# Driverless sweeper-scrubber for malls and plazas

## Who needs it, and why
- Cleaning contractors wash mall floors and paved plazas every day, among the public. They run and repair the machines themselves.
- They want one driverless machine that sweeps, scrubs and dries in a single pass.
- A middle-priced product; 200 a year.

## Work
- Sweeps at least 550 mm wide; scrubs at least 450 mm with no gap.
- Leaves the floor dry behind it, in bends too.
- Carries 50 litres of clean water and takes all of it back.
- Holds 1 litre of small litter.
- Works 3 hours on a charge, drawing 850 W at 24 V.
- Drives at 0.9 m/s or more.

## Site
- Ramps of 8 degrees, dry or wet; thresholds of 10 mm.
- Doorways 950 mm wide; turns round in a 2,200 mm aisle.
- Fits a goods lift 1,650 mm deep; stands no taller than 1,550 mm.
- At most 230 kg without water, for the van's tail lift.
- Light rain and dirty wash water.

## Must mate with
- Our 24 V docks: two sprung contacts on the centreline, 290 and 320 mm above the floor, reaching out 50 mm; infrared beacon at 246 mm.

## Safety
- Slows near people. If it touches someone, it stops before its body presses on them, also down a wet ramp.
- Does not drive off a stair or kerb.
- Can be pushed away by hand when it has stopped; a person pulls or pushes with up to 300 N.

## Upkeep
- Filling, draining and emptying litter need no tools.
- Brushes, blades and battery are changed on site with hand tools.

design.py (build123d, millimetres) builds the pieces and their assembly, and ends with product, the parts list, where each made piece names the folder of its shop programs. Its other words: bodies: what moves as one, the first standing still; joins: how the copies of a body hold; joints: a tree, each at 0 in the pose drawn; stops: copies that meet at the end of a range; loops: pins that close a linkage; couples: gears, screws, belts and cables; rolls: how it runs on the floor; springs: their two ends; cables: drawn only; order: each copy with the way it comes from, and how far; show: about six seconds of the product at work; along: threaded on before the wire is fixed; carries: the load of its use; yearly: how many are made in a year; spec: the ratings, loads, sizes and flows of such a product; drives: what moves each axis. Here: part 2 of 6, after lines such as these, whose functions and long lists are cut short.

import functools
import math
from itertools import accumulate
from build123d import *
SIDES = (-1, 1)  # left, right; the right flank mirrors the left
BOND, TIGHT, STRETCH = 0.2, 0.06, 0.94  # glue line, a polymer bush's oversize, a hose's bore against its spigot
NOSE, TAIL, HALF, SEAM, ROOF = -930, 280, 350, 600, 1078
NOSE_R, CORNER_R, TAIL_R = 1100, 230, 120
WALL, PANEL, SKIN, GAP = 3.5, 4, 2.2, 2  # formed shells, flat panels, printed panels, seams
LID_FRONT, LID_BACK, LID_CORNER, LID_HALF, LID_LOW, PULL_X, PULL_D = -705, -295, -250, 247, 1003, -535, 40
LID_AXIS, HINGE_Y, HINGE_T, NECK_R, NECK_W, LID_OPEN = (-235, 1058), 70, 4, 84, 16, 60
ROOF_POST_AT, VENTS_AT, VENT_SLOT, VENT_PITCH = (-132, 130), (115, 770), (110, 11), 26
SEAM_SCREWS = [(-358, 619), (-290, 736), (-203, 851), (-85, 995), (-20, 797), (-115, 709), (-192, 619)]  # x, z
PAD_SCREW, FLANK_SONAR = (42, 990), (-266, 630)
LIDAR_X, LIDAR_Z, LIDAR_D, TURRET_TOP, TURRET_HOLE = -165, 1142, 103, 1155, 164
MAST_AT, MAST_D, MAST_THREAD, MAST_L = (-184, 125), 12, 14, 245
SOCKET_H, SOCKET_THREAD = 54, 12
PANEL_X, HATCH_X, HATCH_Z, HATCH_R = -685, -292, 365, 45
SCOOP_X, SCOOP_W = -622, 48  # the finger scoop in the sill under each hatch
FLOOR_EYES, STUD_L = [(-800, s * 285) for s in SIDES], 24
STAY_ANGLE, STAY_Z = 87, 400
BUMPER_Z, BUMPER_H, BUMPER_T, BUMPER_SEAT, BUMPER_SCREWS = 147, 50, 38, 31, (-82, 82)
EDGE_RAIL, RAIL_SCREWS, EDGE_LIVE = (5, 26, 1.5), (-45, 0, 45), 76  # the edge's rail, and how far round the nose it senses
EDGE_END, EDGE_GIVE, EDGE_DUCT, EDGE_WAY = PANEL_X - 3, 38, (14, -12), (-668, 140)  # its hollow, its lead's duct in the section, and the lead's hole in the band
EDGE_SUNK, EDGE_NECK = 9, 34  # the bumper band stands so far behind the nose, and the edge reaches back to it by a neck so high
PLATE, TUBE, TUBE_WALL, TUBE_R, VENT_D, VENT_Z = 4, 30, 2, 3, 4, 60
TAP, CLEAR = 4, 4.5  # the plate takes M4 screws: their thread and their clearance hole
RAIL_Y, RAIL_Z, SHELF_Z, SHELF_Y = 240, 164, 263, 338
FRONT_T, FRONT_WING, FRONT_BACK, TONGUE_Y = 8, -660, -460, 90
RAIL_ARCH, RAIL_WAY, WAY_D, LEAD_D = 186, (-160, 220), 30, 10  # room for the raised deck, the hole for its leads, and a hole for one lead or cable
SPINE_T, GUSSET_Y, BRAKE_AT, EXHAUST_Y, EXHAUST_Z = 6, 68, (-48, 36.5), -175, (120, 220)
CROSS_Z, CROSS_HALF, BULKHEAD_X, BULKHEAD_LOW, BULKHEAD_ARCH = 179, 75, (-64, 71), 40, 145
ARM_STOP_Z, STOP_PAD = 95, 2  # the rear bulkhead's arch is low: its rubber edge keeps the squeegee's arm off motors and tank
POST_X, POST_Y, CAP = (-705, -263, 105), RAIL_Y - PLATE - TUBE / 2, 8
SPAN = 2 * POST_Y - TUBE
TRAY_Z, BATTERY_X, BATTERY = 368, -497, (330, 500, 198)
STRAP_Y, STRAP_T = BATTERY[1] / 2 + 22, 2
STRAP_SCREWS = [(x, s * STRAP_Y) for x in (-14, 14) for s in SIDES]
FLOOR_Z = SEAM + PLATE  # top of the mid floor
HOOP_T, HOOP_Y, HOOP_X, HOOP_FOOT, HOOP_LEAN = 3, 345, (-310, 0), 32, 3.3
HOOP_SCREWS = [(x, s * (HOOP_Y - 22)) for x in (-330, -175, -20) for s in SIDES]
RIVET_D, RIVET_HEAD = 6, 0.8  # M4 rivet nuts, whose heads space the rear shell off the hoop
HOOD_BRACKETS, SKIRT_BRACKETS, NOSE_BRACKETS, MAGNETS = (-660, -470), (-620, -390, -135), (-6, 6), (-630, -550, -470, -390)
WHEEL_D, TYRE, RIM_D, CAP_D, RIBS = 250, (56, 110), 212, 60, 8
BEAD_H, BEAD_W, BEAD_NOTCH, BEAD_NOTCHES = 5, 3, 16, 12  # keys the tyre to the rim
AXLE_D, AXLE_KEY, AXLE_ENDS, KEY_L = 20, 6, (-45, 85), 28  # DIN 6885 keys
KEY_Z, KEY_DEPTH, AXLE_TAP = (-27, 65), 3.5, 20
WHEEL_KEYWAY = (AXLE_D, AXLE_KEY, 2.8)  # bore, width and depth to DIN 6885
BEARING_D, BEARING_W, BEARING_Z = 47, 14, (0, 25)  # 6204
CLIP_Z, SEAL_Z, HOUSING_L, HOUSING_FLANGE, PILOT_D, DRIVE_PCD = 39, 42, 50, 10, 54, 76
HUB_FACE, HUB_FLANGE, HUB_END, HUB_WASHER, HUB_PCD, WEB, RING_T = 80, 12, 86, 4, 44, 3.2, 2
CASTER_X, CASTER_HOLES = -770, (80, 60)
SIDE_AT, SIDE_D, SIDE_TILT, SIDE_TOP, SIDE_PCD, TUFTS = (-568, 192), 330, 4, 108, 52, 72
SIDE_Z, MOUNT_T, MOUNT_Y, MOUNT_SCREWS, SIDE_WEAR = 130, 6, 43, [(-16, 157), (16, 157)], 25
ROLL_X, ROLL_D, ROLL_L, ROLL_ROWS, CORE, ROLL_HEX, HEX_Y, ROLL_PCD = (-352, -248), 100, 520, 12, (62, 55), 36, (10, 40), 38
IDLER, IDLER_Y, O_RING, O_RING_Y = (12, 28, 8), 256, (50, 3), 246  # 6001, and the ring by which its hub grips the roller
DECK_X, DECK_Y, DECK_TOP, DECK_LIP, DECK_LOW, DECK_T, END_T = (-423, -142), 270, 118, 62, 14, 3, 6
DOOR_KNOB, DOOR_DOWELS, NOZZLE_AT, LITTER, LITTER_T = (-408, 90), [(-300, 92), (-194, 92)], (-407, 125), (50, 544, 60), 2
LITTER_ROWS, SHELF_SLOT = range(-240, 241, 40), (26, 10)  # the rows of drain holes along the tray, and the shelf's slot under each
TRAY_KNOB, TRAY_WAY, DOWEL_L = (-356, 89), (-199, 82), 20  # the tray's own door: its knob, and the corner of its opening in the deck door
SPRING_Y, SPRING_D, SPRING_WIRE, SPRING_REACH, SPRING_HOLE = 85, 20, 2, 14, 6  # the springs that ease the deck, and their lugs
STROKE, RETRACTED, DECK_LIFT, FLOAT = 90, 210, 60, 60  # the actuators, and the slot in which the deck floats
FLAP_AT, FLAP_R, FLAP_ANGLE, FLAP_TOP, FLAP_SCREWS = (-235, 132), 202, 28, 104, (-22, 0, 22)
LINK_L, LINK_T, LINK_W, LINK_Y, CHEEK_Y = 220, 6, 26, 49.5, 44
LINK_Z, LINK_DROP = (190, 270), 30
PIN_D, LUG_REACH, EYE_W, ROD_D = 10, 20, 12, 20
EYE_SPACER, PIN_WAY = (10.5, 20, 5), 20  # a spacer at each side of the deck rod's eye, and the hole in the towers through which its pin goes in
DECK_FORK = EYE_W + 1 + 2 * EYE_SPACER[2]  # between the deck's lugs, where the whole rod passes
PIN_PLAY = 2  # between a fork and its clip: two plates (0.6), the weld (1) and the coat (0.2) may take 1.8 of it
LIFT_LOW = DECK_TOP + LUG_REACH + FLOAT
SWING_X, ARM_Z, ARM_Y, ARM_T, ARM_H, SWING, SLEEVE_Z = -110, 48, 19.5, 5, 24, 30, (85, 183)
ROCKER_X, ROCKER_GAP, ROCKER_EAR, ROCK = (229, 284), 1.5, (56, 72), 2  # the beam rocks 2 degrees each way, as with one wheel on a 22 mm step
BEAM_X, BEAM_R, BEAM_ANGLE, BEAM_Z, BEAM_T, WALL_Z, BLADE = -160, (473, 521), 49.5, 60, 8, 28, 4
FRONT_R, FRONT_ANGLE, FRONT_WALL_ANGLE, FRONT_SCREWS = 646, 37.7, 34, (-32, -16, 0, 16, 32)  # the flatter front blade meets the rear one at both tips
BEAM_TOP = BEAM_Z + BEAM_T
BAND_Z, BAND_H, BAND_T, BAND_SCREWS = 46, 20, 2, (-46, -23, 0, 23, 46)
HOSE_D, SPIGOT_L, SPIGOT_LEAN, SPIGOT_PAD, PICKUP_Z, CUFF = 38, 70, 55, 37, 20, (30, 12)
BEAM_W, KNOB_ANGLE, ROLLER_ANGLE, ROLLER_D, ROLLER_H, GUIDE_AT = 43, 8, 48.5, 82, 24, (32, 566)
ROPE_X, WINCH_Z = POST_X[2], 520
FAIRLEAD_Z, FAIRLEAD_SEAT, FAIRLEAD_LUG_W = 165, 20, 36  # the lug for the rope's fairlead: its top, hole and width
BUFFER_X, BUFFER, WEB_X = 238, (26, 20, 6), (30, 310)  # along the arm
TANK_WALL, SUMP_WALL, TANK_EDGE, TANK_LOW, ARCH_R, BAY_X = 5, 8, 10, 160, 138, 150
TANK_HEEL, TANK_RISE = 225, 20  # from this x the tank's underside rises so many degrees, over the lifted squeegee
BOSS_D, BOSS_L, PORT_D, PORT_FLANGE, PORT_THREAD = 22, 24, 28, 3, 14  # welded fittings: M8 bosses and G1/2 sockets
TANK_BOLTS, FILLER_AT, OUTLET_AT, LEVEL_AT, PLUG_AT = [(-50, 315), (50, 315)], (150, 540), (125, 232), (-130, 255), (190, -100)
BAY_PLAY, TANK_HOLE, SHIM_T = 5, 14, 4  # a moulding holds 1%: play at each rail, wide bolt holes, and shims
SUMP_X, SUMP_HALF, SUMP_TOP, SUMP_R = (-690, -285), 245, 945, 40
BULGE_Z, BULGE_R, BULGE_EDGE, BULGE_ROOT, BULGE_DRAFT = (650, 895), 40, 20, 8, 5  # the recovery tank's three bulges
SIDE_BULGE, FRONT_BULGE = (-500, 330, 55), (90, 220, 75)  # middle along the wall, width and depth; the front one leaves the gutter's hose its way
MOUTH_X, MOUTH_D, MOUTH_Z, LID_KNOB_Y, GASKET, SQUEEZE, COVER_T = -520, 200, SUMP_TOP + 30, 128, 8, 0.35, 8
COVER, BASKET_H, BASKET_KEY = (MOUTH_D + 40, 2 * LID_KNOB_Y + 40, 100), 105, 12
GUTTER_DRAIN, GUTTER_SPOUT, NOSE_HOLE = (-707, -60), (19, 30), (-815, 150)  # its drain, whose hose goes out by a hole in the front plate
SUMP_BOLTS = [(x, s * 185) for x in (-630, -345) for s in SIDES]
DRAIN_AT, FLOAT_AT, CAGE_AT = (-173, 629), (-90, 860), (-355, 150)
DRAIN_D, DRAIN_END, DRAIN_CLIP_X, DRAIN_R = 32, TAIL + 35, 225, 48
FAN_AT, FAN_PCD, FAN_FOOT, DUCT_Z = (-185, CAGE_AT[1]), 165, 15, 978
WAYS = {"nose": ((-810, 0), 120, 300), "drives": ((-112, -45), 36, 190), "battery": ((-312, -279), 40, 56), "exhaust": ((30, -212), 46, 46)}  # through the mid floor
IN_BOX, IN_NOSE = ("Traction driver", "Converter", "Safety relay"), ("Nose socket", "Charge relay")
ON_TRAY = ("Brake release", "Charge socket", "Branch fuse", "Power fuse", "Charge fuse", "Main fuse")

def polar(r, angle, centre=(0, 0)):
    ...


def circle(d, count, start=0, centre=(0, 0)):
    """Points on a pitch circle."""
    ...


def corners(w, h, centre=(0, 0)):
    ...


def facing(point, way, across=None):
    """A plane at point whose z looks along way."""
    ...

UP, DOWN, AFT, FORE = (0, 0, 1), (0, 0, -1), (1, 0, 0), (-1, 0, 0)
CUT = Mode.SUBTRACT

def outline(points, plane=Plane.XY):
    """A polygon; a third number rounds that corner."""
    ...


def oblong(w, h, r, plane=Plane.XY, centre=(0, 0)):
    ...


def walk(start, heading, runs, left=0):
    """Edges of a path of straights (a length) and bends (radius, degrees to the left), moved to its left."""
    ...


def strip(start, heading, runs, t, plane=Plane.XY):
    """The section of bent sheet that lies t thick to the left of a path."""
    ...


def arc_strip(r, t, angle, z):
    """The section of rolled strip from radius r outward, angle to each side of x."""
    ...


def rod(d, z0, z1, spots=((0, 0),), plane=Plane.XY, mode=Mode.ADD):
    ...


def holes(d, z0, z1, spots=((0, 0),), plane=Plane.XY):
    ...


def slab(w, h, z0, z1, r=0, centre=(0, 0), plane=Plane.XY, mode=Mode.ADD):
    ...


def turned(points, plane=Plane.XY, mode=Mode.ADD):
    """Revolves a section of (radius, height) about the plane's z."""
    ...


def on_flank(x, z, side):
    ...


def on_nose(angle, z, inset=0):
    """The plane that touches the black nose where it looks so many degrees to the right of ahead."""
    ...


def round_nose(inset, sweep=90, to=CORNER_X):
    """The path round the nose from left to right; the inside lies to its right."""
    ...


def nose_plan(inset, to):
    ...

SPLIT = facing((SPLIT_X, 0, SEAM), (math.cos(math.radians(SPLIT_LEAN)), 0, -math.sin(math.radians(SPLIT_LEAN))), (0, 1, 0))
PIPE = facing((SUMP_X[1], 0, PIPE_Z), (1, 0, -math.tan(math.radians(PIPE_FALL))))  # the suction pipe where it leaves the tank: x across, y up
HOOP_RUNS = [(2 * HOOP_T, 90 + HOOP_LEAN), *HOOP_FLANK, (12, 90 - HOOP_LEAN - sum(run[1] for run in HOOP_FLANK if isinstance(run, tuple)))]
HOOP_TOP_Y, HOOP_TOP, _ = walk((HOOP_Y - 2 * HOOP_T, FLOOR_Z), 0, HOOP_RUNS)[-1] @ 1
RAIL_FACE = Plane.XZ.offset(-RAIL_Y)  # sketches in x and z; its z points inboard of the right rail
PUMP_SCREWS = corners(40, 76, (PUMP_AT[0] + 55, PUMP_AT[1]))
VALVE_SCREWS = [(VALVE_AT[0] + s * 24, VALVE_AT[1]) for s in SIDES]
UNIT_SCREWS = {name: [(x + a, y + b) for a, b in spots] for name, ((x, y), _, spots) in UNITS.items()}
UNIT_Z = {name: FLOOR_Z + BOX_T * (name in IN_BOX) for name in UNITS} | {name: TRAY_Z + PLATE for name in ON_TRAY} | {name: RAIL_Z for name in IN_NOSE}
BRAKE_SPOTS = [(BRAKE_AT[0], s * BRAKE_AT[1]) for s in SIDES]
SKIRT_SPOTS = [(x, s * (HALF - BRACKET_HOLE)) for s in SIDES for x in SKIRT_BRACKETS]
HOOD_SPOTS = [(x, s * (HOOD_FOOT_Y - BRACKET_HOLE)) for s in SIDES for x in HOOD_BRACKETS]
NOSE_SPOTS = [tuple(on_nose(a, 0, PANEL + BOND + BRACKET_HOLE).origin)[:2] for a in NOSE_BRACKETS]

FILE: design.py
def make_right_rail():
    """Side plate: the drive bolts to it, and the clean tank lies on its folded shelf."""
    z, x0, x1 = SHELF_Z - 2 * PLATE, PANEL_X + 5, -120
    with BuildPart() as rail:
        extrude(outline([(-850, RAIL_Z), (FRONT_WING, RAIL_Z), (FRONT_WING + 10, RAIL_ARCH, 10), (-109, RAIL_ARCH, 20), (-62, 68, 25), (62, 68, 25), (130, RAIL_Z, 20), (130, 345, 10), (-85, 345, 20), (x1 + 12, z - 8, 3), (x1, z - 8, 3),
                         (x1, z), (x0, z), (x0, z - 8, 3), (-740, z - 8, 30), (-850, RAIL_Z + 30, 8)], RAIL_FACE), PLATE, dir=(0, -1, 0))
        extrude(strip((RAIL_Y - PLATE, z), 90, [(2 * PLATE, -90), SHELF_Y - RAIL_Y - PLATE], -PLATE, Plane.YZ.offset(x0)), x1 - x0, dir=AFT)
        holes(PILOT_D + 0.5, 0, PLATE, [(0, WHEEL_D / 2)], RAIL_FACE)
        holes(9, 0, PLATE, circle(DRIVE_PCD, 4, 45, (0, WHEEL_D / 2)), RAIL_FACE)
        holes(TANK_HOLE, 0, PLATE, TANK_BOLTS, RAIL_FACE)
        holes(WAY_D, 0, PLATE, [RAIL_WAY], RAIL_FACE)
        holes(TAP, z, SHELF_Z, SKIRT_SPOTS[len(SKIRT_BRACKETS):])
    return rail.part


def make_left_rail():
    with BuildPart() as rail:
        mirror(make_right_rail(), Plane.XZ)
    return rail.part


def make_front_plate():
    """Carries the caster; the deck's links stand on its tongue."""
    x, y = FRONT_WING, TONGUE_Y
    with BuildPart() as plate:
        with BuildSketch():
            add(nose_plan(EDGE_SUNK + PLATE, x))
            add(outline([(x - 10, -y - 30), (x, -y - 30), (x + 30, -y, 20), (FRONT_BACK, -y, 6), (FRONT_BACK, y, 6), (x + 30, y, 20), (x, y + 30), (x - 10, y + 30)]))
        extrude(amount=FRONT_T)
        holes(9, 0, FRONT_T, corners(*CASTER_HOLES, (CASTER_X, 0)))
        holes(12.5, 0, FRONT_T, FLOOR_EYES)
        holes(CLEAR, 0, FRONT_T, NOSE_SPOTS)
        holes(TAP, 0, FRONT_T, [spot for name in IN_NOSE for spot in UNIT_SCREWS[name]])
        holes(70, 0, FRONT_T, [(NOSE_HOLE[0], s * NOSE_HOLE[1]) for s in SIDES])
    return plate.part


def make_cross_plate():
    x, y = CROSS_HALF, RAIL_Y - PLATE
    with BuildPart() as plate:
        extrude(outline([(x, -y), (x, y), (-x, y), (-x, x, 30), (SWING_X - 26, 28, 18), (SWING_X - 26, -28, 18), (-x, -x, 30), (-x, -y)]), PLATE)
        holes(36.4, 0, PLATE, [(SWING_X, 0)])
        holes(TAP, 0, PLATE, PUMP_SCREWS + VALVE_SCREWS)
        holes(44, 0, PLATE, [(0, -165), (0, 165)])
        holes(LEAD_D, 0, PLATE, BRAKE_SPOTS)
    return plate.part


ARCH_Y = (ARM_Y + ARM_T + BUFFER[2] + (BULKHEAD_X[1] + PLATE - SWING_X) * math.sin(math.radians(SWING))) / math.cos(math.radians(SWING))


def make_bulkhead(arch=BULKHEAD_ARCH, corner=25):
    """Holds the rails upright against the wheels' load. The squeegee's arm swings in its arch."""
    y, top = RAIL_Y - PLATE, CROSS_Z - PLATE
    half = [(y, top), (y, 88), (ARCH_Y + 34, BULKHEAD_LOW, 12), (ARCH_Y, BULKHEAD_LOW, 4), (ARCH_Y, arch, corner)]
    with BuildPart() as bulkhead:
        extrude(outline([*half, *((-p[0], *p[1:]) for p in half[::-1])], Plane.YZ), PLATE, dir=AFT)
    return bulkhead.part


def make_rear_bulkhead():
    """The squeegee's arm stops on its legs when it swings, and under its arch when the taut rope lifts it in a swing."""
    return make_bulkhead(ARM_STOP_Z, 3)


def make_spine():
    """Ties the swing sleeve's foot to both bulkheads, so that a snagged squeegee doesn't bend the cross plate."""
    (front, back), x, top, low = BULKHEAD_X, SWING_X + 18, CROSS_Z - PLATE, SLEEVE_Z[0] + 5
    with BuildPart() as spine:
        extrude(outline([(x, top), (x, low), (front, low + 10, 30), (back, BULKHEAD_ARCH), (back, top), (front + PLATE + 0.2, top), (front + PLATE + 0.2, BULKHEAD_ARCH),
                         (front - 0.2, BULKHEAD_ARCH), (front - 0.2, top)], Plane.XZ), SPINE_T / 2, both=True)
    return spine.part


GUSSET_TURN = math.degrees(math.atan2(GUSSET_Y, BULKHEAD_X[0] - SWING_X))


def make_gusset():
    """Takes the side loads from the sleeve to the front bulkhead; x runs out from the sleeve's axis."""
    reach, top = math.hypot(GUSSET_Y, BULKHEAD_X[0] - SWING_X) - PLATE / 2 * math.tan(math.radians(GUSSET_TURN)), CROSS_Z - PLATE
    with BuildPart() as gusset:
        extrude(outline([(18, top), (18, SLEEVE_Z[0] + 5), (26, SLEEVE_Z[0] + 5), (reach, BULKHEAD_ARCH), (reach, top)], Plane.XZ), PLATE / 2, both=True)
    return gusset.part


def make_exhaust_pipe():
    """Lets the fan's damp air out under the chassis."""
    return make_round_tube(HOSE_D, 1.5, EXHAUST_Z[1] - EXHAUST_Z[0])


def make_tube(length):
    with BuildPart() as tube:
        slab(TUBE, TUBE, 0, length, TUBE_R)
        slab(TUBE - 2 * TUBE_WALL, TUBE - 2 * TUBE_WALL, 0, length, TUBE_R - TUBE_WALL, mode=CUT)
        holes(VENT_D, 0, TUBE, [(0, VENT_Z)], Plane.XZ)
    return tube.part


def make_post():
    return make_tube(SEAM - CAP - RAIL_ARCH)


def make_cross_tube():
    return make_tube(SPAN)


def make_post_cap():
    with BuildPart() as cap:
        slab(TUBE, TUBE, 0, CAP, TUBE_R)
        holes(8, 0, CAP)
    return cap.part


def make_link_plate(foot, back, front):
    """Stands on a plate at height foot and carries two link pins at x = 0."""
    low, high = (z - foot for z in LINK_Z)
    with BuildPart() as plate:
        extrude(outline([(-front, 0), (back, 0), (16, high + 16, 12), (-16, high + 16, 12)], Plane.XZ), PLATE / 2, both=True)
        holes(PIN_D, -PLATE, PLATE, [(0, low), (0, high)], Plane.XZ)
    return plate.part


def make_link_cheek():
    return make_link_plate(RAIL_Z, 20, 85)


def make_deck_tower():
    with BuildPart() as tower:
        add(make_link_plate(DECK_TOP + LINK_DROP, 70, 70))
        holes(PIN_WAY, -PLATE, PLATE, [(0, LIFT_LOW - DECK_TOP)], Plane.XZ)
    return tower.part


def make_lug(reach, hole, slot=0, heel=0, w=26):
    with BuildPart() as lug:
        extrude(outline([(-w / 2, 0), (w / 2 + heel, 0), *[(w / 2 + heel, 5)] * bool(heel), (w / 2, reach + w / 2, w / 2 - 1), (-w / 2, reach + w / 2, w / 2 - 1)], Plane.XZ), PLATE / 2, both=True)
        with BuildSketch(Plane.XZ):
            with Locations((0, reach - slot / 2)):
                SlotCenterToCenter(slot, hole, rotation=90) if slot else Circle(hole / 2)
        extrude(amount=PLATE, both=True, mode=CUT)
    return lug.part


def make_actuator_lug():
    return make_lug(LUG_REACH, PIN_D)


def make_fairlead_lug():
    """Welded to the rear bulkhead, plumb under the squeegee's actuator."""
    return make_lug(ROPE_X - BULKHEAD_X[1] - PLATE, FAIRLEAD_SEAT, w=FAIRLEAD_LUG_W)


def make_deck_lug():
    """The actuator lifts by the top of the slot. Run fully out, its pin stands in the middle: the deck lies on its brushes
    and follows the floor 30 up and 30 down. The crest or foot of an 8 degree ramp asks for 25."""
    return make_lug(LUG_REACH + FLOAT, PIN_D + 0.2, FLOAT)


def make_spring_lug():
    return make_lug(SPRING_REACH, SPRING_HOLE, w=18)


def make_hinge_lug():
    """Its heel stiffens the hoop where the gooseneck's tail lands."""
    return make_lug(LID_AXIS[1] - HOOP_TOP, 6.5, heel=40)


def make_bumper_band():
    with BuildPart() as band:
        extrude(strip(*round_nose(EDGE_SUNK, to=-650), -PLATE, Plane.XY.offset(RAIL_Z - 40)), 40, dir=UP)
        for angle in BUMPER_SCREWS + RAIL_SCREWS:
            holes(TAP, -PLATE - 1, 1, plane=on_nose(angle, BUMPER_Z, EDGE_SUNK))
        holes(LEAD_D, 0, PLATE, [EDGE_WAY], Plane.XZ.offset(EDGE_SUNK - HALF))
    return band.part


def make_nose_stay():
    """Crosses in front of the posts; the nose cover's side screws go into its ears."""
    x, (ear_x, ear_y, _), r = POST_X[0] - TUBE / 2 - PLATE, on_nose(STAY_ANGLE, 0, PANEL + 0.6).origin, 2 * PLATE
    y = ear_y - (ear_x - x) / math.tan(math.radians(STAY_ANGLE)) - r * math.tan(math.radians(STAY_ANGLE / 2))
    ear = [(r, -STAY_ANGLE), 28]
    start = walk((x, y), 90, ear)[-1] @ 1
    with BuildPart() as stay:
        extrude(strip((start.X, -start.Y), 90 + STAY_ANGLE, [*ear[::-1], 2 * y, *ear], -PLATE, Plane.XY.offset(STAY_Z - 15)), 30, dir=UP)
        for side in SIDES:
            holes(TAP, -12, 0, plane=on_nose(side * STAY_ANGLE, STAY_Z))
    return stay.part


def channel(inside, leg, t, plane, length):
    """A U of sheet, its web on z = 0 and its legs up."""
    extrude(strip((-inside / 2 - t, leg), 270, [leg - 2 * t, (2 * t, 90), inside - 2 * t, (2 * t, 90), leg - 2 * t], t, plane), length / 2, both=True)


def make_battery_tray():
    """The battery slides out on it to the right. All four fuses, charging socket and brake release stand on its left end, behind the hatch.
    Both ends are notched for the finger that pulls the hatch."""
    end = HALF - PANEL - 0.5
    with BuildPart() as tray:
        channel(BATTERY[0] + 8, 24, PLATE, Plane.XZ, 2 * end)
        holes(TAP, 0, PLATE, STRAP_SCREWS + [(x - BATTERY_X, y) for name in ON_TRAY for x, y in UNIT_SCREWS[name]])
        for side in SIDES:
            slab(220, 140, 0, PLATE, 20, (0, side * 105), mode=CUT)
            slab(SCOOP_W, 40, 0, PLATE, 8, (SCOOP_X - BATTERY_X, side * end), mode=CUT)
    return tray.part


def make_battery_strap():
    (_, w, h), t = BATTERY, STRAP_T
    foot, leg = STRAP_Y + 14 - w / 2 - 3 * t, h - 3 * t
    with BuildPart() as strap:
        extrude(strip((-STRAP_Y - 14, 0), 0, [foot, (2 * t, 90), leg, (t, -90), w, (t, -90), leg, (2 * t, 90), foot], t, Plane.YZ), 25, both=True)
        holes(CLEAR, 0, t, STRAP_SCREWS)
    return strap.part


def make_mid_floor():
    """Lies on the posts and carries all that the dome hides, and roofs the battery; the hatches' magnets hold to its two lips."""
    lip, x0, x1, y = HALF - PANEL - 5, -665, -355, HOOP_Y - 3
    root = lip - 2 * PLATE
    with BuildPart() as floor:
        with BuildSketch():
            add(nose_plan(HALF - y, PANEL_X))
            add(outline([(PANEL_X, -y), (TAIL - 8, -y, TAIL_R - 8), (TAIL - 8, y, TAIL_R - 8), (PANEL_X, y)]))
            for side in SIDES:
                add(oblong(x1 - x0 + 12, 40, 2, centre=((x0 + x1) / 2, side * (root + 17))), mode=CUT)
                add(oblong(x1 - x0, 6, 0, centre=((x0 + x1) / 2, side * (root - 3))))
        extrude(amount=PLATE)
        for side in SIDES:
            extrude(strip((side * root, PLATE), 90 - side * 90, [(2 * PLATE, -side * 90), 19], -side * PLATE, Plane.YZ.offset(x0)), x1 - x0, dir=AFT)
        for centre, w, h in WAYS.values():
            slab(w, h, 0, PLATE, 14, centre, mode=CUT)
        holes(9, 0, PLATE, [(x, s * POST_Y) for x in POST_X for s in SIDES] + SUMP_BOLTS)
        holes(CLEAR, 0, PLATE, HOOD_SPOTS)
        holes(6.6, 0, PLATE, circle(FAN_PCD, 3, 0, FAN_AT))
        holes(TAP, 0, PLATE, HOOP_SCREWS + [(DRAIN_CLIP_X, DRAIN_AT[0])] + [p for name, spots in UNIT_SCREWS.items() if UNIT_Z[name] > SEAM for p in spots])
    return floor.part


def make_hoop():
    """Follows the inside of both flanks: the rear shell is screwed to it, and its bridge carries lidar, mast and lid."""
    x0, x1 = HOOP_X
    foot, bend = HOOP_FOOT - 2 * HOOP_T, walk((HOOP_Y - 2 * HOOP_T, FLOOR_Z), 0, HOOP_RUNS)[-3]
    inner, outer = (tuple(bend @ 0.3 + (bend % 0.3).cross(Vector(UP)) * out)[:2] for out in (-10, 10))
    shoulder = [inner, outer, (outer[0], HOOP_TOP + 10), (HOOP_TOP_Y - 15, HOOP_TOP + 10), (HOOP_TOP_Y - 15, inner[1])]
    with BuildPart() as hoop:
        extrude(strip((HOOP_Y - HOOP_FOOT, FLOOR_Z), 0, [foot, *HOOP_RUNS, 2 * HOOP_TOP_Y, *HOOP_RUNS[::-1], foot], HOOP_T, Plane.YZ.offset(x0 - 65)), x1 - x0 + 65, dir=AFT)
        extrude(outline([(x0 - 70, 640), (x0, 668), (x0, 1100), (x0 - 70, 1100)], Plane.XZ), HALF, both=True, mode=CUT)
        for side in SIDES:
            slab(110, 100, -20, 5, 20, plane=on_flank(-200, 735, side), mode=CUT)
            extrude(outline([(side * y, z) for y, z in shoulder], Plane.YZ.offset(x0)), LID_CORNER + 20 - x0, dir=AFT, mode=CUT)  # room for the lid's seal
            slab(200, 84, -20, 15, 20, (45, 0), on_flank(-75, 866, side), CUT)  # open to the rear, for the pod's lead
            for spot in SEAM_SCREWS:
                holes(RIVET_D, -10, 0, plane=on_flank(*spot, side))
            sonar_seat = on_flank(*FLANK_SONAR, side)
            slab(124, 24, -12, 2, 11.9, (50, 0), facing(sonar_seat.origin, sonar_seat.z_dir, SPLIT.y_dir), CUT)  # the sonar's lead runs down it as the shell slides on
            slab(190, HINGE_T + 6, HOOP_TOP - 5, HOOP_TOP + 1, 4, (LID_AXIS[0] - 109, side * (HINGE_Y + HINGE_T / 2)), mode=CUT)
        slab(90, 190, HOOP_TOP - 5, HOOP_TOP + 1, 20, (-65, 0), mode=CUT)
        holes(12, HOOP_TOP - 5, HOOP_TOP + 1, [(ROOF_POST_AT[0], s * ROOF_POST_AT[1]) for s in SIDES])
        holes(26, HOOP_TOP - 5, HOOP_TOP + 1, [(LIDAR_X, 0)])
        holes(MAST_D - 4, HOOP_TOP - 5, HOOP_TOP + 1, [MAST_AT])
        holes(CLEAR, FLOOR_Z, FLOOR_Z + HOOP_T, HOOP_SCREWS)
    return hoop.part


def make_round_tube(d, wall, length, vent=0):
    with BuildPart() as tube:
        rod(d, 0, length)
        holes(d - 2 * wall, 0, length)
        if vent:
            holes(vent, 0, d, [(0, length / 2)], Plane.XZ)
    return tube.part


def make_lidar_post():
    return make_round_tube(38, 1.5, LIDAR_Z - PLATE - HOOP_TOP)


LIDAR_DOWELS = [(0, -44.5), (0, 44.5)]


def make_lidar_plate():
    with BuildPart() as plate:
        rod(LIDAR_D, 0, PLATE)
        holes(6.6, 0, PLATE)
        holes(4, 0, PLATE, LIDAR_DOWELS)
        holes(16, 0, PLATE, [(36, 0)])
    return plate.part


def make_mast_socket():
    """Holds the mast by its plain tube, so that the thread below takes no bending."""
    r = MAST_D / 2
    with BuildPart() as socket:
        turned([(r, 0), (20, 0), (20, PLATE), (12, PLATE), (10, PLATE + 2), (10, SOCKET_H - 0.5), (9.5, SOCKET_H), (r + 0.1, SOCKET_H), (r + 0.1, SOCKET_THREAD), (r, SOCKET_THREAD)])
    return socket.part


def make_mast():
    return make_round_tube(MAST_D, 2.5, MAST_L)


# ======== Drive wheels
def make_axle_housing():
    r, pilot = BEARING_D / 2 - 0.01, PILOT_D / 2 - 0.05  # the bearing seat is N7
    with BuildPart() as housing:
        turned([(20, -6), (pilot - 0.5, -6), (pilot, -5.5), (pilot, 0), (47.5, 0), (48, 0.5), (48, HOUSING_FLANGE - 0.5), (47.5, HOUSING_FLANGE), (29, HOUSING_FLANGE), (29, HOUSING_L - 1), (28, HOUSING_L),
                (r + 0.7, HOUSING_L), (r, HOUSING_L - 0.7), (r, 0), (20, 0)])
        holes(49.5, CLIP_Z, CLIP_Z + 1.85)  # DIN 472 groove
        holes(9, 0, HOUSING_FLANGE, circle(DRIVE_PCD, 4, 45))
    return housing.part


def make_axle():
    (z0, z1), r = AXLE_ENDS, AXLE_D / 2
    with BuildPart() as axle:
        turned([(0, z0), (r - 1, z0), (r, z0 + 1), (r, -6), (13, -6), (13, 0), (r, 0), (r, z1 - 1), (r - 1, z1), (0, z1)])
        holes(8, z1 - AXLE_TAP, z1)
        for z in KEY_Z:
            with BuildSketch(Plane.YZ.offset(r - KEY_DEPTH)):
                with Locations((0, z)):
                    SlotOverall(KEY_L, AXLE_KEY, rotation=90)
            extrude(amount=5, mode=CUT)
    return axle.part


def make_bearing_spacer():
    with BuildPart() as spacer:
        rod(26, BEARING_W, BEARING_Z[1])
        holes(AXLE_D + 0.2, 0, HOUSING_L)
    return spacer.part


def keyed_bore(d, key, depth, z0, z1):
    holes(d, z0, z1)
    slab(d / 2 + depth, key, z0, z1, centre=((d / 2 + depth) / 2, 0), mode=CUT)


def make_wheel_hub():
    r, back = AXLE_D / 2, HUB_FACE - HUB_FLANGE
    with BuildPart() as hub:
        turned([(r + 0.5, CLIP_Z), (14, CLIP_Z), (15, CLIP_Z + 1), (15, back), (27.5, back), (28, back + 0.5), (28, HUB_FACE - 0.5), (27.5, HUB_FACE), (15, HUB_FACE),
                (15, HUB_END - 0.5), (14.5, HUB_END), (r, HUB_END), (r, CLIP_Z + 0.5)])
        keyed_bore(*WHEEL_KEYWAY, CLIP_Z, HUB_END)
        holes(6, back, HUB_FACE, circle(HUB_PCD, 4, 45))
    return hub.part


RIM_Z = (TYRE[0] + 1, TYRE[1] - 1)
RIM_R = (RIM_D / 2 + 0.4, RIM_D / 2)  # the tyre's seat tapers from its bead to both edges


def rim_bead():
    with BuildPart() as bead:
        with BuildSketch(Plane.XY.offset(HUB_FACE)):
            Circle(RIM_R[0] + BEAD_H)
            Circle(RIM_R[1] - 1, mode=CUT)
            with PolarLocations(RIM_R[0], BEAD_NOTCHES):
                Rectangle(4 * BEAD_H, BEAD_NOTCH, mode=CUT)
        extrude(amount=BEAD_W)
    return bead.part


def make_wheel_rim():
    """Dished white wheel with a lip, a collar for the cap and ribs on both faces. A notched bead round it keys the tyre along and across."""
    (z0, z1), (r0, r1), web, cap = RIM_Z, RIM_R, HUB_FACE + WEB, CAP_D / 2
    with BuildPart() as rim:
        turned([(15.2, HUB_FACE), (r0 - 3.5, HUB_FACE, 0.6), (r0 - 3.2, z0), (r1, z0), (r0, HUB_FACE), (r0, HUB_FACE + BEAD_W), (r1, z1), (r0 - 3.2, z1), (r0 - 3.5, web, 0.6),
                (cap + 2.7, web, 0.6), (cap + 2.4, z1 - 6), (cap, z1 - 6), (cap, z1 - 9), (cap - 0.3, web), (15.3, web)])
        for plane, rise in ((Plane.XY.offset(web - 1), 13), (facing((0, 0, HUB_FACE + 1), DOWN), 15)):
            with BuildSketch(plane):
                with PolarLocations((cap + r1) / 2 - 0.3, RIBS):
                    Rectangle(r1 - cap - 2.4, 2.4)
            extrude(amount=rise, taper=1)
        holes(6.6, HUB_FACE, web, circle(HUB_PCD, 4, 45))
        add(rim_bead())
    return rim.part


def make_tyre():
    """Vulcanised onto the primed rim, round its bead."""
    (z0, z1), (r0, r1), r = RIM_Z, RIM_R, WHEEL_D / 2
    with BuildPart() as tyre:
        turned([(r1, z0), (r1 + 1, TYRE[0]), (r, TYRE[0], 7), (r, TYRE[1], 7), (r1 + 1, TYRE[1]), (r1, z1), (r0, HUB_FACE + BEAD_W), (r0, HUB_FACE)])
        add(rim_bead(), mode=CUT)
    return tyre.part


def make_wheel_ring():
    """Spreads the wheel bolts' load over the nylon web."""
    with BuildPart() as clamp:
        rod(CAP_D - 2, 0, RING_T)
        holes(31, 0, RING_T)
        holes(6.6, 0, RING_T, circle(HUB_PCD, 4, 45))
    return clamp.part


# ======== Brush deck. Two rollers turn against each other: they scrub, and throw the litter over the rear one into a tray
NOZZLE_SPOTS = [(NOZZLE_AT[0], s * NOZZLE_AT[1]) for s in SIDES]
ROLL_SPOTS = [(x, ROLL_D / 2) for x in ROLL_X]
ROLL_SCREWS = [p for spot in ROLL_SPOTS for p in circle(ROLL_PCD, 4, 45, spot)]
DECK_SIDE, DECK_L = Plane.XZ.offset(-DECK_Y), 2 * DECK_Y - END_T  # the right end; its z points to the left
SHELF_TOP = DECK_LOW + DECK_T
LITTER_X, LITTER_Y = DECK_X[1] - DECK_T - 0.5 - LITTER[0] / 2, -END_T / 2


def make_deck_plate():
    """The hood over both rollers. Litter comes in under its short front wall."""
    (x0, x1), r = DECK_X, 2 * DECK_T
    with BuildPart() as deck:
        extrude(strip((x0, DECK_LIP), 90, [DECK_TOP - r - DECK_LIP, (r, -90), x1 - x0 - 2 * r, (r, -90), DECK_TOP - r - SHELF_TOP], -DECK_T, DECK_SIDE), DECK_L, dir=DECK_SIDE.z_dir)
        holes(10, DECK_TOP - DECK_T, DECK_TOP, NOZZLE_SPOTS)
    return deck.part

def make_tray_shelf():
    """The litter tray slides on it, behind its lip. The tray's water falls through its slots, ahead of the squeegee."""
    with BuildPart() as shelf:
        extrude(strip((DECK_X[1], DECK_LOW), 180, [LITTER[0] + 1, (2 * DECK_T, -90), 10], -DECK_T, DECK_SIDE), DECK_L, dir=DECK_SIDE.z_dir)
        for y in LITTER_ROWS:
            slab(*SHELF_SLOT, DECK_LOW, SHELF_TOP, 4, (LITTER_X, LITTER_Y + y), mode=CUT)
    return shelf.part


def make_litter_tray():
    """Holds 1.4 litres. Water drains through its floor, and each end has a finger hole."""
    (w, length, h), t = LITTER, LITTER_T
    with BuildPart() as tray:
        channel(w - 2 * t, h, t, Plane.XZ, length - 4 * t - 2)
        channel(length - 2 * t, h, t, Plane.YZ, w - 4 * t - 2)
        holes(4, 0, t, [(x, y) for x in (-9, 9) for y in LITTER_ROWS])
        holes(20, -length, length, [(0, h - 18)], Plane.XZ)
    return tray.part


def deck_end(top):
    """The outline of a plate that closes an end of the hood, with a skid in front."""
    x0, x1 = DECK_X
    return outline([(x0, top, 4), (x0, DECK_LIP, 10), (x0 + 32, DECK_LOW, 15), (x1, DECK_LOW), (x1, top, 4)], Plane.XZ)


def make_motor_plate():
    with BuildPart() as plate:
        extrude(deck_end(DECK_TOP), END_T)
        holes(20.2, 0, END_T, ROLL_SPOTS, Plane.XZ)
        holes(5.5, 0, END_T, ROLL_SCREWS, Plane.XZ)
    return plate.part


def make_door_frame():
    """The rollers and the tray come out through it, to the left."""
    (x0, x1), low = DECK_X, TRAY_WAY[1]
    with BuildPart() as frame:
        extrude(outline([(x0, DECK_TOP, 4), (x0, DECK_LIP), (ROLL_X[0], DECK_LIP), (ROLL_X[0], low), (x1, low), (x1, DECK_TOP, 4)], Plane.XZ), END_T)
        holes(ROLL_D + 6, 0, END_T, ROLL_SPOTS, Plane.XZ)
        holes(8, 0, END_T, [DOOR_KNOB], Plane.XZ)
        holes(6, 0, END_T, DOOR_DOWELS, Plane.XZ)
    return frame.part


def make_deck_door():
    """Carries the idlers, and sits on two dowels. The rollers are changed with the deck lifted and the skirt pulled off; the tray passes through its notch."""
    x, z = TRAY_WAY
    with BuildPart() as door:
        extrude(deck_end(FLAP_TOP), END_T)
        extrude(outline([(x, 0), (0, 0), (0, z), (x, z, 3)], Plane.XZ), END_T, mode=CUT)
        holes(IDLER[0], 0, END_T, ROLL_SPOTS, Plane.XZ)
        holes(9, 0, END_T, [DOOR_KNOB], Plane.XZ)
        holes(6, 0, END_T, [TRAY_KNOB], Plane.XZ)
        holes(6.2, 0, END_T, DOOR_DOWELS, Plane.XZ)
    return door.part


def make_tray_door():
    """Shuts the tray's notch and carries the left flap. With the deck down it comes off the dowels under the skirt, and the rollers keep their bearings."""
    (x, z), front, back, top = TRAY_WAY, TRAY_KNOB[0] - 16, DECK_X[1], FLAP_TOP - PLATE
    with BuildPart() as door:
        extrude(outline([(front, top, 4), (front, z - 4, 4), (x - 4, z - 4, 6), (x - 4, DECK_LOW, 4), (back, DECK_LOW, 4), (back, top)], Plane.XZ), PLATE)
        holes(6.6, 0, PLATE, [TRAY_KNOB], Plane.XZ)
        holes(6.2, 0, PLATE, DOOR_DOWELS, Plane.XZ)
    return door.part


IDLER_TAP = 14


def make_idler_pin():
    """z runs along the roller. Its pilot sits in the door, and the bearing is pressed on its other end."""
    r, door, seat = IDLER[0] / 2, -DECK_Y, -IDLER_Y
    foot, tip = door - END_T + 0.5, seat + IDLER[2]
    with BuildPart() as pin:
        turned([(0, foot), (r - 0.5, foot), (r - 0.03, foot + 0.5), (r - 0.03, door), (8.5, door), (8.5, seat), (r + 0.005, seat), (r + 0.005, tip - 0.5), (r - 0.5, tip), (0, tip)])
        holes(6, foot, foot + IDLER_TAP)
    return pin.part


def make_idler_hub():
    """Its cone finds the roller's core as the door goes on, and an O-ring in its groove grips there."""
    r, seat, end, back = CORE[1] / 2 - 0.2, (IDLER[1] - TIGHT) / 2, -ROLL_L / 2 - 0.5, IDLER[2] - IDLER_Y
    root, (near, far) = O_RING[0] / 2, (s * 0.7 * O_RING[1] - O_RING_Y for s in SIDES)
    with BuildPart() as hub:
        turned([(seat + 0.5, end - 3), (CORE[0] / 2, end - 3), (CORE[0] / 2, end), (r, end), (r, near), (root, near), (root, far), (r, far), (r, end + 20), (r - 8, end + 28), (0, end + 28),
                (0, back + 3), (11, back + 3), (11, back), (seat, back), (seat, end - 2.5)])
    return hub.part


def make_flap_wing():
    """Holds a flap out from its end of the deck; the rear roller's lead passes through it."""
    r, root = FLAP_R - PLATE, DECK_Y + END_T - FLAP_AT[1]
    a, b = (polar(r, s * FLAP_ANGLE) for s in SIDES)
    with BuildPart() as wing:
        with BuildSketch(Plane.XY.offset(FLAP_TOP - PLATE)):
            with BuildLine():
                ThreePointArc(a, (r, 0), b)
                Polyline(b, (root, b[1]), (root, a[1]), a)
            make_face()
            add(oblong(24, 56, 10, centre=(root + 26, 0)), mode=CUT)
        extrude(amount=PLATE)
    return wing.part


# The side brushes ride on the deck, and so rise and float with it. They lean forward, so that only their fronts sweep.
SIDE_LEAN = Pos(SIDE_AT[0], 0, (SIDE_D / 2 - 3) * math.sin(math.radians(SIDE_TILT))) * Rot(0, -SIDE_TILT, 0)


def make_side_arm():
    """Its slots set the brush: 5 down when new, so that the bristles bend, and 20 more as they wear. It is drawn at the top."""
    x, low, top = SIDE_AT[0], DECK_TOP + 14, DECK_TOP + 66
    with BuildPart() as arm:
        extrude(outline([(-330, DECK_TOP), (DECK_X[0], DECK_TOP), (x + 90, low, 30), (x - 44, low, 8), (x - 44, top, 8), (x + 30, top, 30), (-330, DECK_TOP + 12, 6)], Plane.XZ), MOUNT_T / 2, both=True)
        for u, z in MOUNT_SCREWS:
            slab(6.6, SIDE_WEAR + 6.6, -MOUNT_T, MOUNT_T, 3.2, (u, z - SIDE_WEAR / 2), Plane(SIDE_LEAN * Plane.XZ.location), CUT)
    return arm.part


def make_side_mount():
    r, top = 2 * MOUNT_T, MOUNT_SCREWS[0][1] + 12
    with BuildPart() as mount:
        extrude(strip((36, SIDE_Z - MOUNT_T), 180, [36 + MOUNT_Y - r, (r, -90), top - SIDE_Z - MOUNT_T], -MOUNT_T, Plane.YZ), 33, both=True)
        holes(32.5, SIDE_Z - MOUNT_T, SIDE_Z)
        holes(5.5, SIDE_Z - MOUNT_T, SIDE_Z, circle(SIDE_PCD, 4, 45))
        holes(6, MOUNT_Y - MOUNT_T, MOUNT_Y, MOUNT_SCREWS, Plane.XZ)
    return mount.part


def radial(r, angle, z):
    """The plane at a screw through rolled strip."""
    return facing((*polar(r, angle), z), (*polar(1, angle), 0), UP)


def make_rolled(r, t, angle, z0, z1, hole, screws, screw_z, notches=0):
    with BuildPart() as rolled:
        extrude(arc_strip(r, t, angle, z0), z1 - z0, dir=UP)
        for a in screws:
            holes(hole, -1, t + 1, plane=radial(r, a, screw_z))
        for k in range(notches):
            slab(24, 5, -1, t + 1, plane=radial(r, angle * (2 * k + 1 - notches) / notches, z0), mode=CUT)
    return rolled.part


FLAP_SCREW_Z = FLAP_TOP - 9


def make_flap_holder():
    return make_rolled(FLAP_R - PLATE, PLATE, FLAP_ANGLE, FLAP_TOP - 20, FLAP_TOP, TAP, FLAP_SCREWS, FLAP_SCREW_Z)


def make_deck_flap():
    return make_rolled(FLAP_R, BLADE, FLAP_ANGLE, 5, FLAP_TOP, CLEAR, FLAP_SCREWS, FLAP_SCREW_Z)


def make_flap_band():
    return make_rolled(FLAP_R + BLADE, BAND_T, FLAP_ANGLE, FLAP_TOP - 18, FLAP_TOP, CLEAR, FLAP_SCREWS, FLAP_SCREW_Z)


def make_link_bar():
    with BuildPart() as bar:
        with BuildSketch(Plane.XZ):
            with Locations((LINK_L / 2, 0)):
                SlotCenterToCenter(LINK_L, LINK_W)
        extrude(amount=LINK_T / 2, both=True)
        holes(PIN_D + 2, -LINK_T, LINK_T, [(0, 0), (LINK_L, 0)], Plane.XZ)
    return bar.part


def make_link_tube():
    return make_round_tube(20, 2, 2 * LINK_Y, VENT_D)


GRIPS = {"Link pin": LINK_Y + LINK_T - CHEEK_Y, "Slot pin": DECK_FORK + 2 * PLATE, "Eye pin": EYE_W + 1 + 2 * PLATE,
         "Arm pin": 2 * (ARM_Y + ARM_T), "Rocker pin": ROCKER_X[1] - ROCKER_X[0] + 2 * (ROCKER_GAP + PLATE)}


def make_pin(grip):
    """Clevis pin with a groove for a DIN 6799 clip."""
    r, groove = PIN_D / 2 - 0.025, grip + PIN_PLAY
    with BuildPart() as pin:
        turned([(0, -3), (7.5, -3), (8, -2.5), (8, 0), (r, 0), (r, groove), (4, groove), (4, groove + 1.05), (r, groove + 1.05), (r, groove + 3.2), (r - 0.8, groove + 4), (0, groove + 4)])
    return pin.part


def make_link_pin():
    return make_pin(GRIPS["Link pin"])


def make_slot_pin():
    return make_pin(GRIPS["Slot pin"])


def make_eye_pin():
    return make_pin(GRIPS["Eye pin"])


def make_arm_pin():
    return make_pin(GRIPS["Arm pin"])


def make_rocker_pin():
    return make_pin(GRIPS["Rocker pin"])


# ======== Squeegee. The beam's pieces are drawn about the centres of their arcs.
BEAM_MID, FRONT_X = sum(BEAM_R) / 2, BEAM_R[0] - FRONT_R
KNOB_SPOTS = [polar(BEAM_MID, s * KNOB_ANGLE) for s in SIDES]
ROLLER_SPOTS = [polar(BEAM_R[1] + BLADE - BEAM_W / 2, s * ROLLER_ANGLE) for s in SIDES]
GUIDE_SPOTS = [polar(GUIDE_AT[1], s * GUIDE_AT[0]) for s in SIDES]


def make_beam_plate():
    with BuildPart() as plate:
        with BuildSketch(Plane.XY.offset(BEAM_Z)) as plan:
            add(arc_strip(BEAM_R[1] + BLADE - BEAM_W, BEAM_W, BEAM_ANGLE + 0.5, 0))
            add(Pos(FRONT_X, 0) * arc_strip(FRONT_R - BLADE, 24, 24, 0))
            with Locations((BEAM_MID, 0)):
                Circle(SPIGOT_PAD)
            for side in SIDES:
                with Locations(polar(GUIDE_AT[1] - 25, side * GUIDE_AT[0])):
                    SlotCenterToCenter(50, 32, rotation=side * GUIDE_AT[0])
        extrude(amount=BEAM_T)
        holes(HOSE_D + 0.2, BEAM_Z, BEAM_TOP, [(BEAM_MID, 0)])
        holes(8, BEAM_Z, BEAM_TOP, KNOB_SPOTS + GUIDE_SPOTS)
        holes(6, BEAM_Z, BEAM_TOP, ROLLER_SPOTS)
    return plate.part


def make_front_wall():
    return make_rolled(FRONT_R, PLATE, FRONT_WALL_ANGLE, WALL_Z, BEAM_Z, TAP, FRONT_SCREWS, BAND_Z)


def make_rear_wall():
    return make_rolled(BEAM_R[1] - PLATE, PLATE, BEAM_ANGLE - 2, WALL_Z, BEAM_Z, TAP, BAND_SCREWS, BAND_Z)


def make_front_blade():
    """Its tips shut the channel, so that water and air come in only by its notches."""
    return make_rolled(FRONT_R - BLADE, BLADE, FRONT_ANGLE, 0, BEAM_Z, CLEAR, FRONT_SCREWS, BAND_Z, 8)


def make_rear_blade():
    return make_rolled(BEAM_R[1], BLADE, BEAM_ANGLE, 0, BEAM_Z, CLEAR, BAND_SCREWS, BAND_Z)


def make_front_band():
    return make_rolled(FRONT_R - BLADE - BAND_T, BAND_T, FRONT_ANGLE - 0.5, BAND_Z - BAND_H / 2, BAND_Z + BAND_H / 2, CLEAR, FRONT_SCREWS, BAND_Z)


def make_rear_band():
    return make_rolled(BEAM_R[1] + BLADE, BAND_T, BEAM_ANGLE - 1, BAND_Z - BAND_H / 2, BAND_Z + BAND_H / 2, CLEAR, BAND_SCREWS, BAND_Z)


def make_spigot():
    """Mitred, so that it leans aft and its hose clears the tank when the squeegee swings."""
    with BuildPart() as spigot:
        rod(HOSE_D, -HOSE_D, SPIGOT_L)
        holes(HOSE_D - 3, -HOSE_D, SPIGOT_L)
        split(bisect_by=Plane(Rot(0, -SPIGOT_LEAN, 0)))
    return spigot.part


def make_pickup():
    """Reaches down between the blades at the full bore of the hose, so that the air is fast where the water lies."""
    return make_round_tube(HOSE_D, 1.5, BEAM_TOP - PICKUP_Z)


def make_end_roller():
    r = ROLLER_D / 2
    with BuildPart() as roller:
        turned([(6.1, 0), (r - 3, 0), (r, 3), (r, ROLLER_H - 3), (r - 3, ROLLER_H), (r - 9, ROLLER_H), (r - 13, ROLLER_H - 4), (6.1, ROLLER_H - 4)])
    return roller.part


ROLLER_LIFT = 7


def make_roller_sleeve():
    top = ROLLER_LIFT + ROLLER_H - 3.7
    with BuildPart() as sleeve:
        turned([(3.3, 0), (9, 0), (9, ROLLER_LIFT), (5.95, ROLLER_LIFT), (5.95, top - 0.4), (5.55, top), (3.3, top)])
    return sleeve.part


def make_swing_plate():
    """Rocks on the arm by two lugs, and lies on the beam under the star knobs; its open slots let a snagged beam pull free."""
    (x, y), front, notch = KNOB_SPOTS[1], ROCKER_X[0] - BEAM_X - 13, BEAM_MID - SPIGOT_PAD - 2
    with BuildPart() as plate:
        extrude(outline([(front, -34, 8), (x - 25, -y - 24, 20), (x + 22, -y - 24, 8), (x + 22, -34, 6), (notch, -34, 16), (notch, 34, 16), (x + 22, 34, 6),
                         (x + 22, y + 24, 8), (x - 25, y + 24, 20), (front, 34, 8)]), PLATE, dir=UP)
        for side in SIDES:
            slab(49, 9, 0, PLATE, 4.4, (x + 20, side * y), mode=CUT)
    return plate.part


def make_arm_bar():
    reach, h = ROCKER_X[1] - ARM_T - SWING_X, ARM_H / 2
    with BuildPart() as bar:
        extrude(outline([(-h, -h, h - 1), (reach, -h), (reach, h), (-h, h, h - 1)], Plane.XZ), ARM_T / 2, both=True)
        holes(PIN_D + 2, -ARM_T, ARM_T, plane=Plane.XZ)
        holes(PIN_D, -ARM_T, ARM_T, [(ROPE_X - SWING_X, 0)], Plane.XZ)
    return bar.part


def make_arm_web():
    """Makes a channel of the two bars, for knocks from the side; water drains through its holes, and one gives the rope's eye room under its pin."""
    x0, x1 = WEB_X
    with BuildPart() as web:
        slab(x1 - x0, 2 * ARM_Y, 0, PLATE, centre=((x0 + x1) / 2, 0))
        holes(16, 0, PLATE, [(ROPE_X - SWING_X + 70 * k, 0) for k in range(-2, 2)])
    return web.part


def make_rocker_lug():
    return make_lug(BEAM_TOP - ARM_Z, PIN_D, w=ARM_H)


def make_rocker_cheek():
    """Welded between the arm's bars; holds the front bush of the pin on which the beam rocks."""
    with BuildPart() as cheek:
        slab(2 * ARM_Y, ARM_H, 0, ARM_T, plane=Plane.YZ)
        holes(PIN_D + 2, 0, ARM_T, plane=Plane.YZ)
    return cheek.part


def make_rocker_yoke():
    """Closes the arm's end and holds the rear bush. The swing plate stops on its ears."""
    a, h, (inner, outer) = math.radians(ROCK), ARM_H / 2, ROCKER_EAR
    top = lambda y: (BEAM_TOP - ARM_Z) / math.cos(a) - y * math.tan(a)
    half = [(ARM_Y + ARM_T + 6, -h, 6), (outer, 2, 4), (outer, top(outer), 1), (inner, top(inner), 1), (inner - 6, h, 4)]
    with BuildPart() as yoke:
        extrude(outline([*half, *((-p[0], *p[1:]) for p in half[::-1])], Plane.YZ), ARM_T, dir=AFT)
        holes(PIN_D + 2, 0, ARM_T, plane=Plane.YZ)
    return yoke.part


def make_swing_sleeve():
    z0, z1 = SLEEVE_Z
    with BuildPart() as sleeve:
        turned([(11.5, z0), (17.5, z0), (18, z0 + 0.5), (18, z1 - 0.5), (17.5, z1), (12, z1), (11.5, z1 - 0.5)])
    return sleeve.part


SWING_TOP, SWING_WASHER, SWING_TAP = SLEEVE_Z[1] + 1.5, 3, 16


def make_swing_pin():
    """Hangs in its bushes by a washer and a screw; the arm is pinned across its foot."""
    head = SLEEVE_Z[0] - 1.8
    with BuildPart() as pin:
        turned([(0, ARM_Z - 14), (17, ARM_Z - 14), (18, ARM_Z - 13), (18, head), (9.975, head), (9.975, SWING_TOP - 0.5), (9.5, SWING_TOP), (0, SWING_TOP)])
        holes(PIN_D, -20, 20, [(0, ARM_Z)], Plane.XZ)
        holes(8, SWING_TOP - SWING_TAP, SWING_TOP)
    return pin.part


# ======== Tanks
def clean_tank_body(inset):
    """The black rear body: a U round the chassis, with the wheel arches, and the sills with their finger scoops under the hatches."""
    y, bay, top, low, r = HALF - inset, RAIL_Y + BAY_PLAY + inset, SEAM - GAP - inset, TANK_LOW + inset, TANK_EDGE + 4 - inset
    arch, x0, sill = ARCH_R + inset, PANEL_X + 1 + inset, HATCH_Z - inset
    heel, half = TANK_HEEL - inset * math.tan(math.radians(TANK_RISE / 2)), SCOOP_W / 2 + inset * math.tan(math.radians(22.5))
    rise = [(heel, low, 60 - inset), (400, low + (400 - heel) * math.tan(math.radians(TANK_RISE)))]
    scoop = [(SCOOP_X + half, sill, r), (SCOOP_X, sill - half, 18 + inset), (SCOOP_X - half, sill, r)]
    with BuildPart() as body:
        with BuildSketch(Plane.XZ) as side:
            add(outline([(x0, SHELF_Z + inset, r), (0, SHELF_Z + inset), (0, low), *rise, (400, top), (HATCH_X + inset, top, r), (HATCH_X + inset, sill, HATCH_R + inset), *scoop, (x0, sill, r)]))
            with Locations((0, WHEEL_D / 2)):
                Circle(arch, mode=CUT)
            fillet(side.vertices().sort_by_distance((arch, low, 0))[0], 24 - inset)
        extrude(amount=HALF + 10, both=True)
        extrude(outline([(-800, -y), (TAIL - inset, -y, TAIL_R - inset), (TAIL - inset, y, TAIL_R - inset), (-800, y), (-800, bay), (BAY_X + inset, bay, 15 + inset),
                         (BAY_X + inset, -bay, 15 + inset), (-800, -bay)]), SEAM, dir=UP, mode=Mode.INTERSECT)
        sharp = [e for e in body.edges() if len(pair := [f for f in body.faces() if e in f.edges()]) == 2 and pair[0].normal_at(e @ 0.5).dot(pair[1].normal_at(e @ 0.5)) < 0.9]
        fillet(sharp, TANK_EDGE - inset)
    return body.part


def clean_tank_ports():
    """Plane and diameter of each opening."""
    return [*((facing((x, s * (RAIL_Y + BAY_PLAY), z), (0, -s, 0)), BOSS_D) for s in SIDES for x, z in TANK_BOLTS),
            (facing((BAY_X, *OUTLET_AT), FORE), PORT_D), (facing((BAY_X, *LEVEL_AT), FORE), PORT_D), (facing((*PLUG_AT, TANK_LOW), DOWN), PORT_D), (facing((TAIL, *FILLER_AT), AFT), 48)]


def make_clean_tank():
    with BuildPart() as tank:
        add(clean_tank_body(0))
        add(clean_tank_body(TANK_WALL), mode=CUT)
        for plane, d in clean_tank_ports():
            holes(d, -TANK_WALL - 2, 1, plane=plane)
    return tank.part


def sump_plan(inset, z):
    """The recovery tank from above; two beads stiffen each side."""
    (x0, x1), y, r = SUMP_X, SUMP_HALF - inset, SUMP_R - inset
    side = [p for x in (x0 + 130, x1 - 130) for p in ((x - 34 - inset * 0.3, y, 34 - inset), (x - 14 - inset * 0.3, y - 12, 24 + inset), (x + 14 + inset * 0.3, y - 12, 24 + inset), (x + 34 + inset * 0.3, y, 34 - inset))]
    return outline([(x0 + inset, y, r), *side, (x1 - inset, y, r), (x1 - inset, -y, r), *((a, -b, c) for a, b, c in side[::-1]), (x0 + inset, -y, r)], Plane.XY.offset(z))


def sump_bulge(wall, width, out, inset):
    """Stands out of a wall of the recovery tank, above the looms; its draft lets it drain."""
    sunk = BULGE_EDGE + SUMP_WALL
    more = sunk * math.tan(math.radians(BULGE_DRAFT)) - inset
    root = oblong(width + 2 * more, BULGE_Z[1] - BULGE_Z[0] + 2 * more, BULGE_R + more, wall.offset(-sunk))
    with BuildPart() as bulge:
        extrude(root, sunk + out - inset, taper=BULGE_DRAFT)
        fillet(bulge.faces().sort_by(Axis(wall.origin, wall.z_dir))[-1].edges(), BULGE_EDGE - inset)
    return bulge.part


def recovery_tank_body(inset):
    """With its bulges it holds 55 litres up to the float switch. Its wall bears the fan's full vacuum, and a neck keeps the lid's seat flat."""
    (x, *side), (y, *front), z = SIDE_BULGE, FRONT_BULGE, sum(BULGE_Z) / 2
    bulges = [*(sump_bulge(facing((x, s * SUMP_HALF, z), (0, s, 0)), *side, inset) for s in SIDES), sump_bulge(facing((SUMP_X[0], y, z), FORE), *front, inset)]
    with BuildPart() as body:
        extrude(sump_plan(inset, FLOOR_Z + inset), SUMP_TOP - FLOOR_Z - 2 * inset, dir=UP)
        fillet(body.faces().sort_by(Axis.Z)[0].edges(), TANK_EDGE - inset)
        fillet(body.faces().sort_by(Axis.Z)[-1].edges(), 20 - inset)
        rim = 12 - inset
        slab(COVER[0] + 2 * rim, COVER[1] + 2 * rim, SUMP_TOP - inset, MOUTH_Z - inset, COVER[2] + rim, (MOUTH_X, 0))
        shoulder = body.faces().filter_by(Axis.Z).sort_by(Axis.Z)[-2]
        fillet(shoulder.inner_wires()[0].edges(), 8 + inset)
        fillet(body.faces().sort_by(Axis.Z)[-1].edges(), rim)
        for bulge in bulges:
            add(bulge)
            fillet(body.edges(Select.NEW), BULGE_ROOT + inset)
    return body.part


def recovery_tank_ports():
    back = lambda y, z: facing((SUMP_X[1], y, z), AFT)
    return [*((facing((*p, FLOOR_Z), DOWN), BOSS_D) for p in SUMP_BOLTS), *((facing((MOUTH_X, s * LID_KNOB_Y, MOUTH_Z), UP), BOSS_D) for s in SIDES),
            (facing((MOUTH_X, 0, MOUTH_Z), UP), MOUTH_D), (facing((MOUTH_X + 1 - MOUTH_D / 2, 0, MOUTH_Z), UP), BASKET_KEY),
            (facing((*CAGE_AT, SUMP_TOP), UP), 64), (PIPE.offset(1), HOSE_D), (back(*DRAIN_AT), DRAIN_D), (back(*FLOAT_AT), PORT_D)]


def make_recovery_tank():
    with BuildPart() as tank:
        add(recovery_tank_body(0))
        add(recovery_tank_body(SUMP_WALL), mode=CUT)
        for plane, d in recovery_tank_ports():
            holes(d, -SUMP_WALL - 2.5, 1, plane=plane)
    return tank.part


LID_STUDS = [(0, s * LID_KNOB_Y) for s in SIDES]


def make_tank_lid():
    with BuildPart() as lid:
        slab(*COVER[:2], 0, COVER_T, COVER[2])
        holes(9, 0, COVER_T, LID_STUDS)
    return lid.part


def make_tank_gasket():
    """A ring of soft closed-cell EPDM sponge, with an ear for each stud. About 400 N squeeze it by 2.8 mm; the moulded seat strays by 0.8."""
    with BuildPart() as gasket:
        with BuildSketch() as plan:
            Circle(COVER[0] / 2)
            SlotCenterToCenter(2 * LID_KNOB_Y, 28, rotation=90)
            fillet(plan.vertices().sort_by_distance((0, 0, 0))[:4], 6)
        extrude(amount=GASKET)
        holes(MOUTH_D + 14, 0, GASKET)
        holes(9, 0, GASKET, LID_STUDS)
    return gasket.part
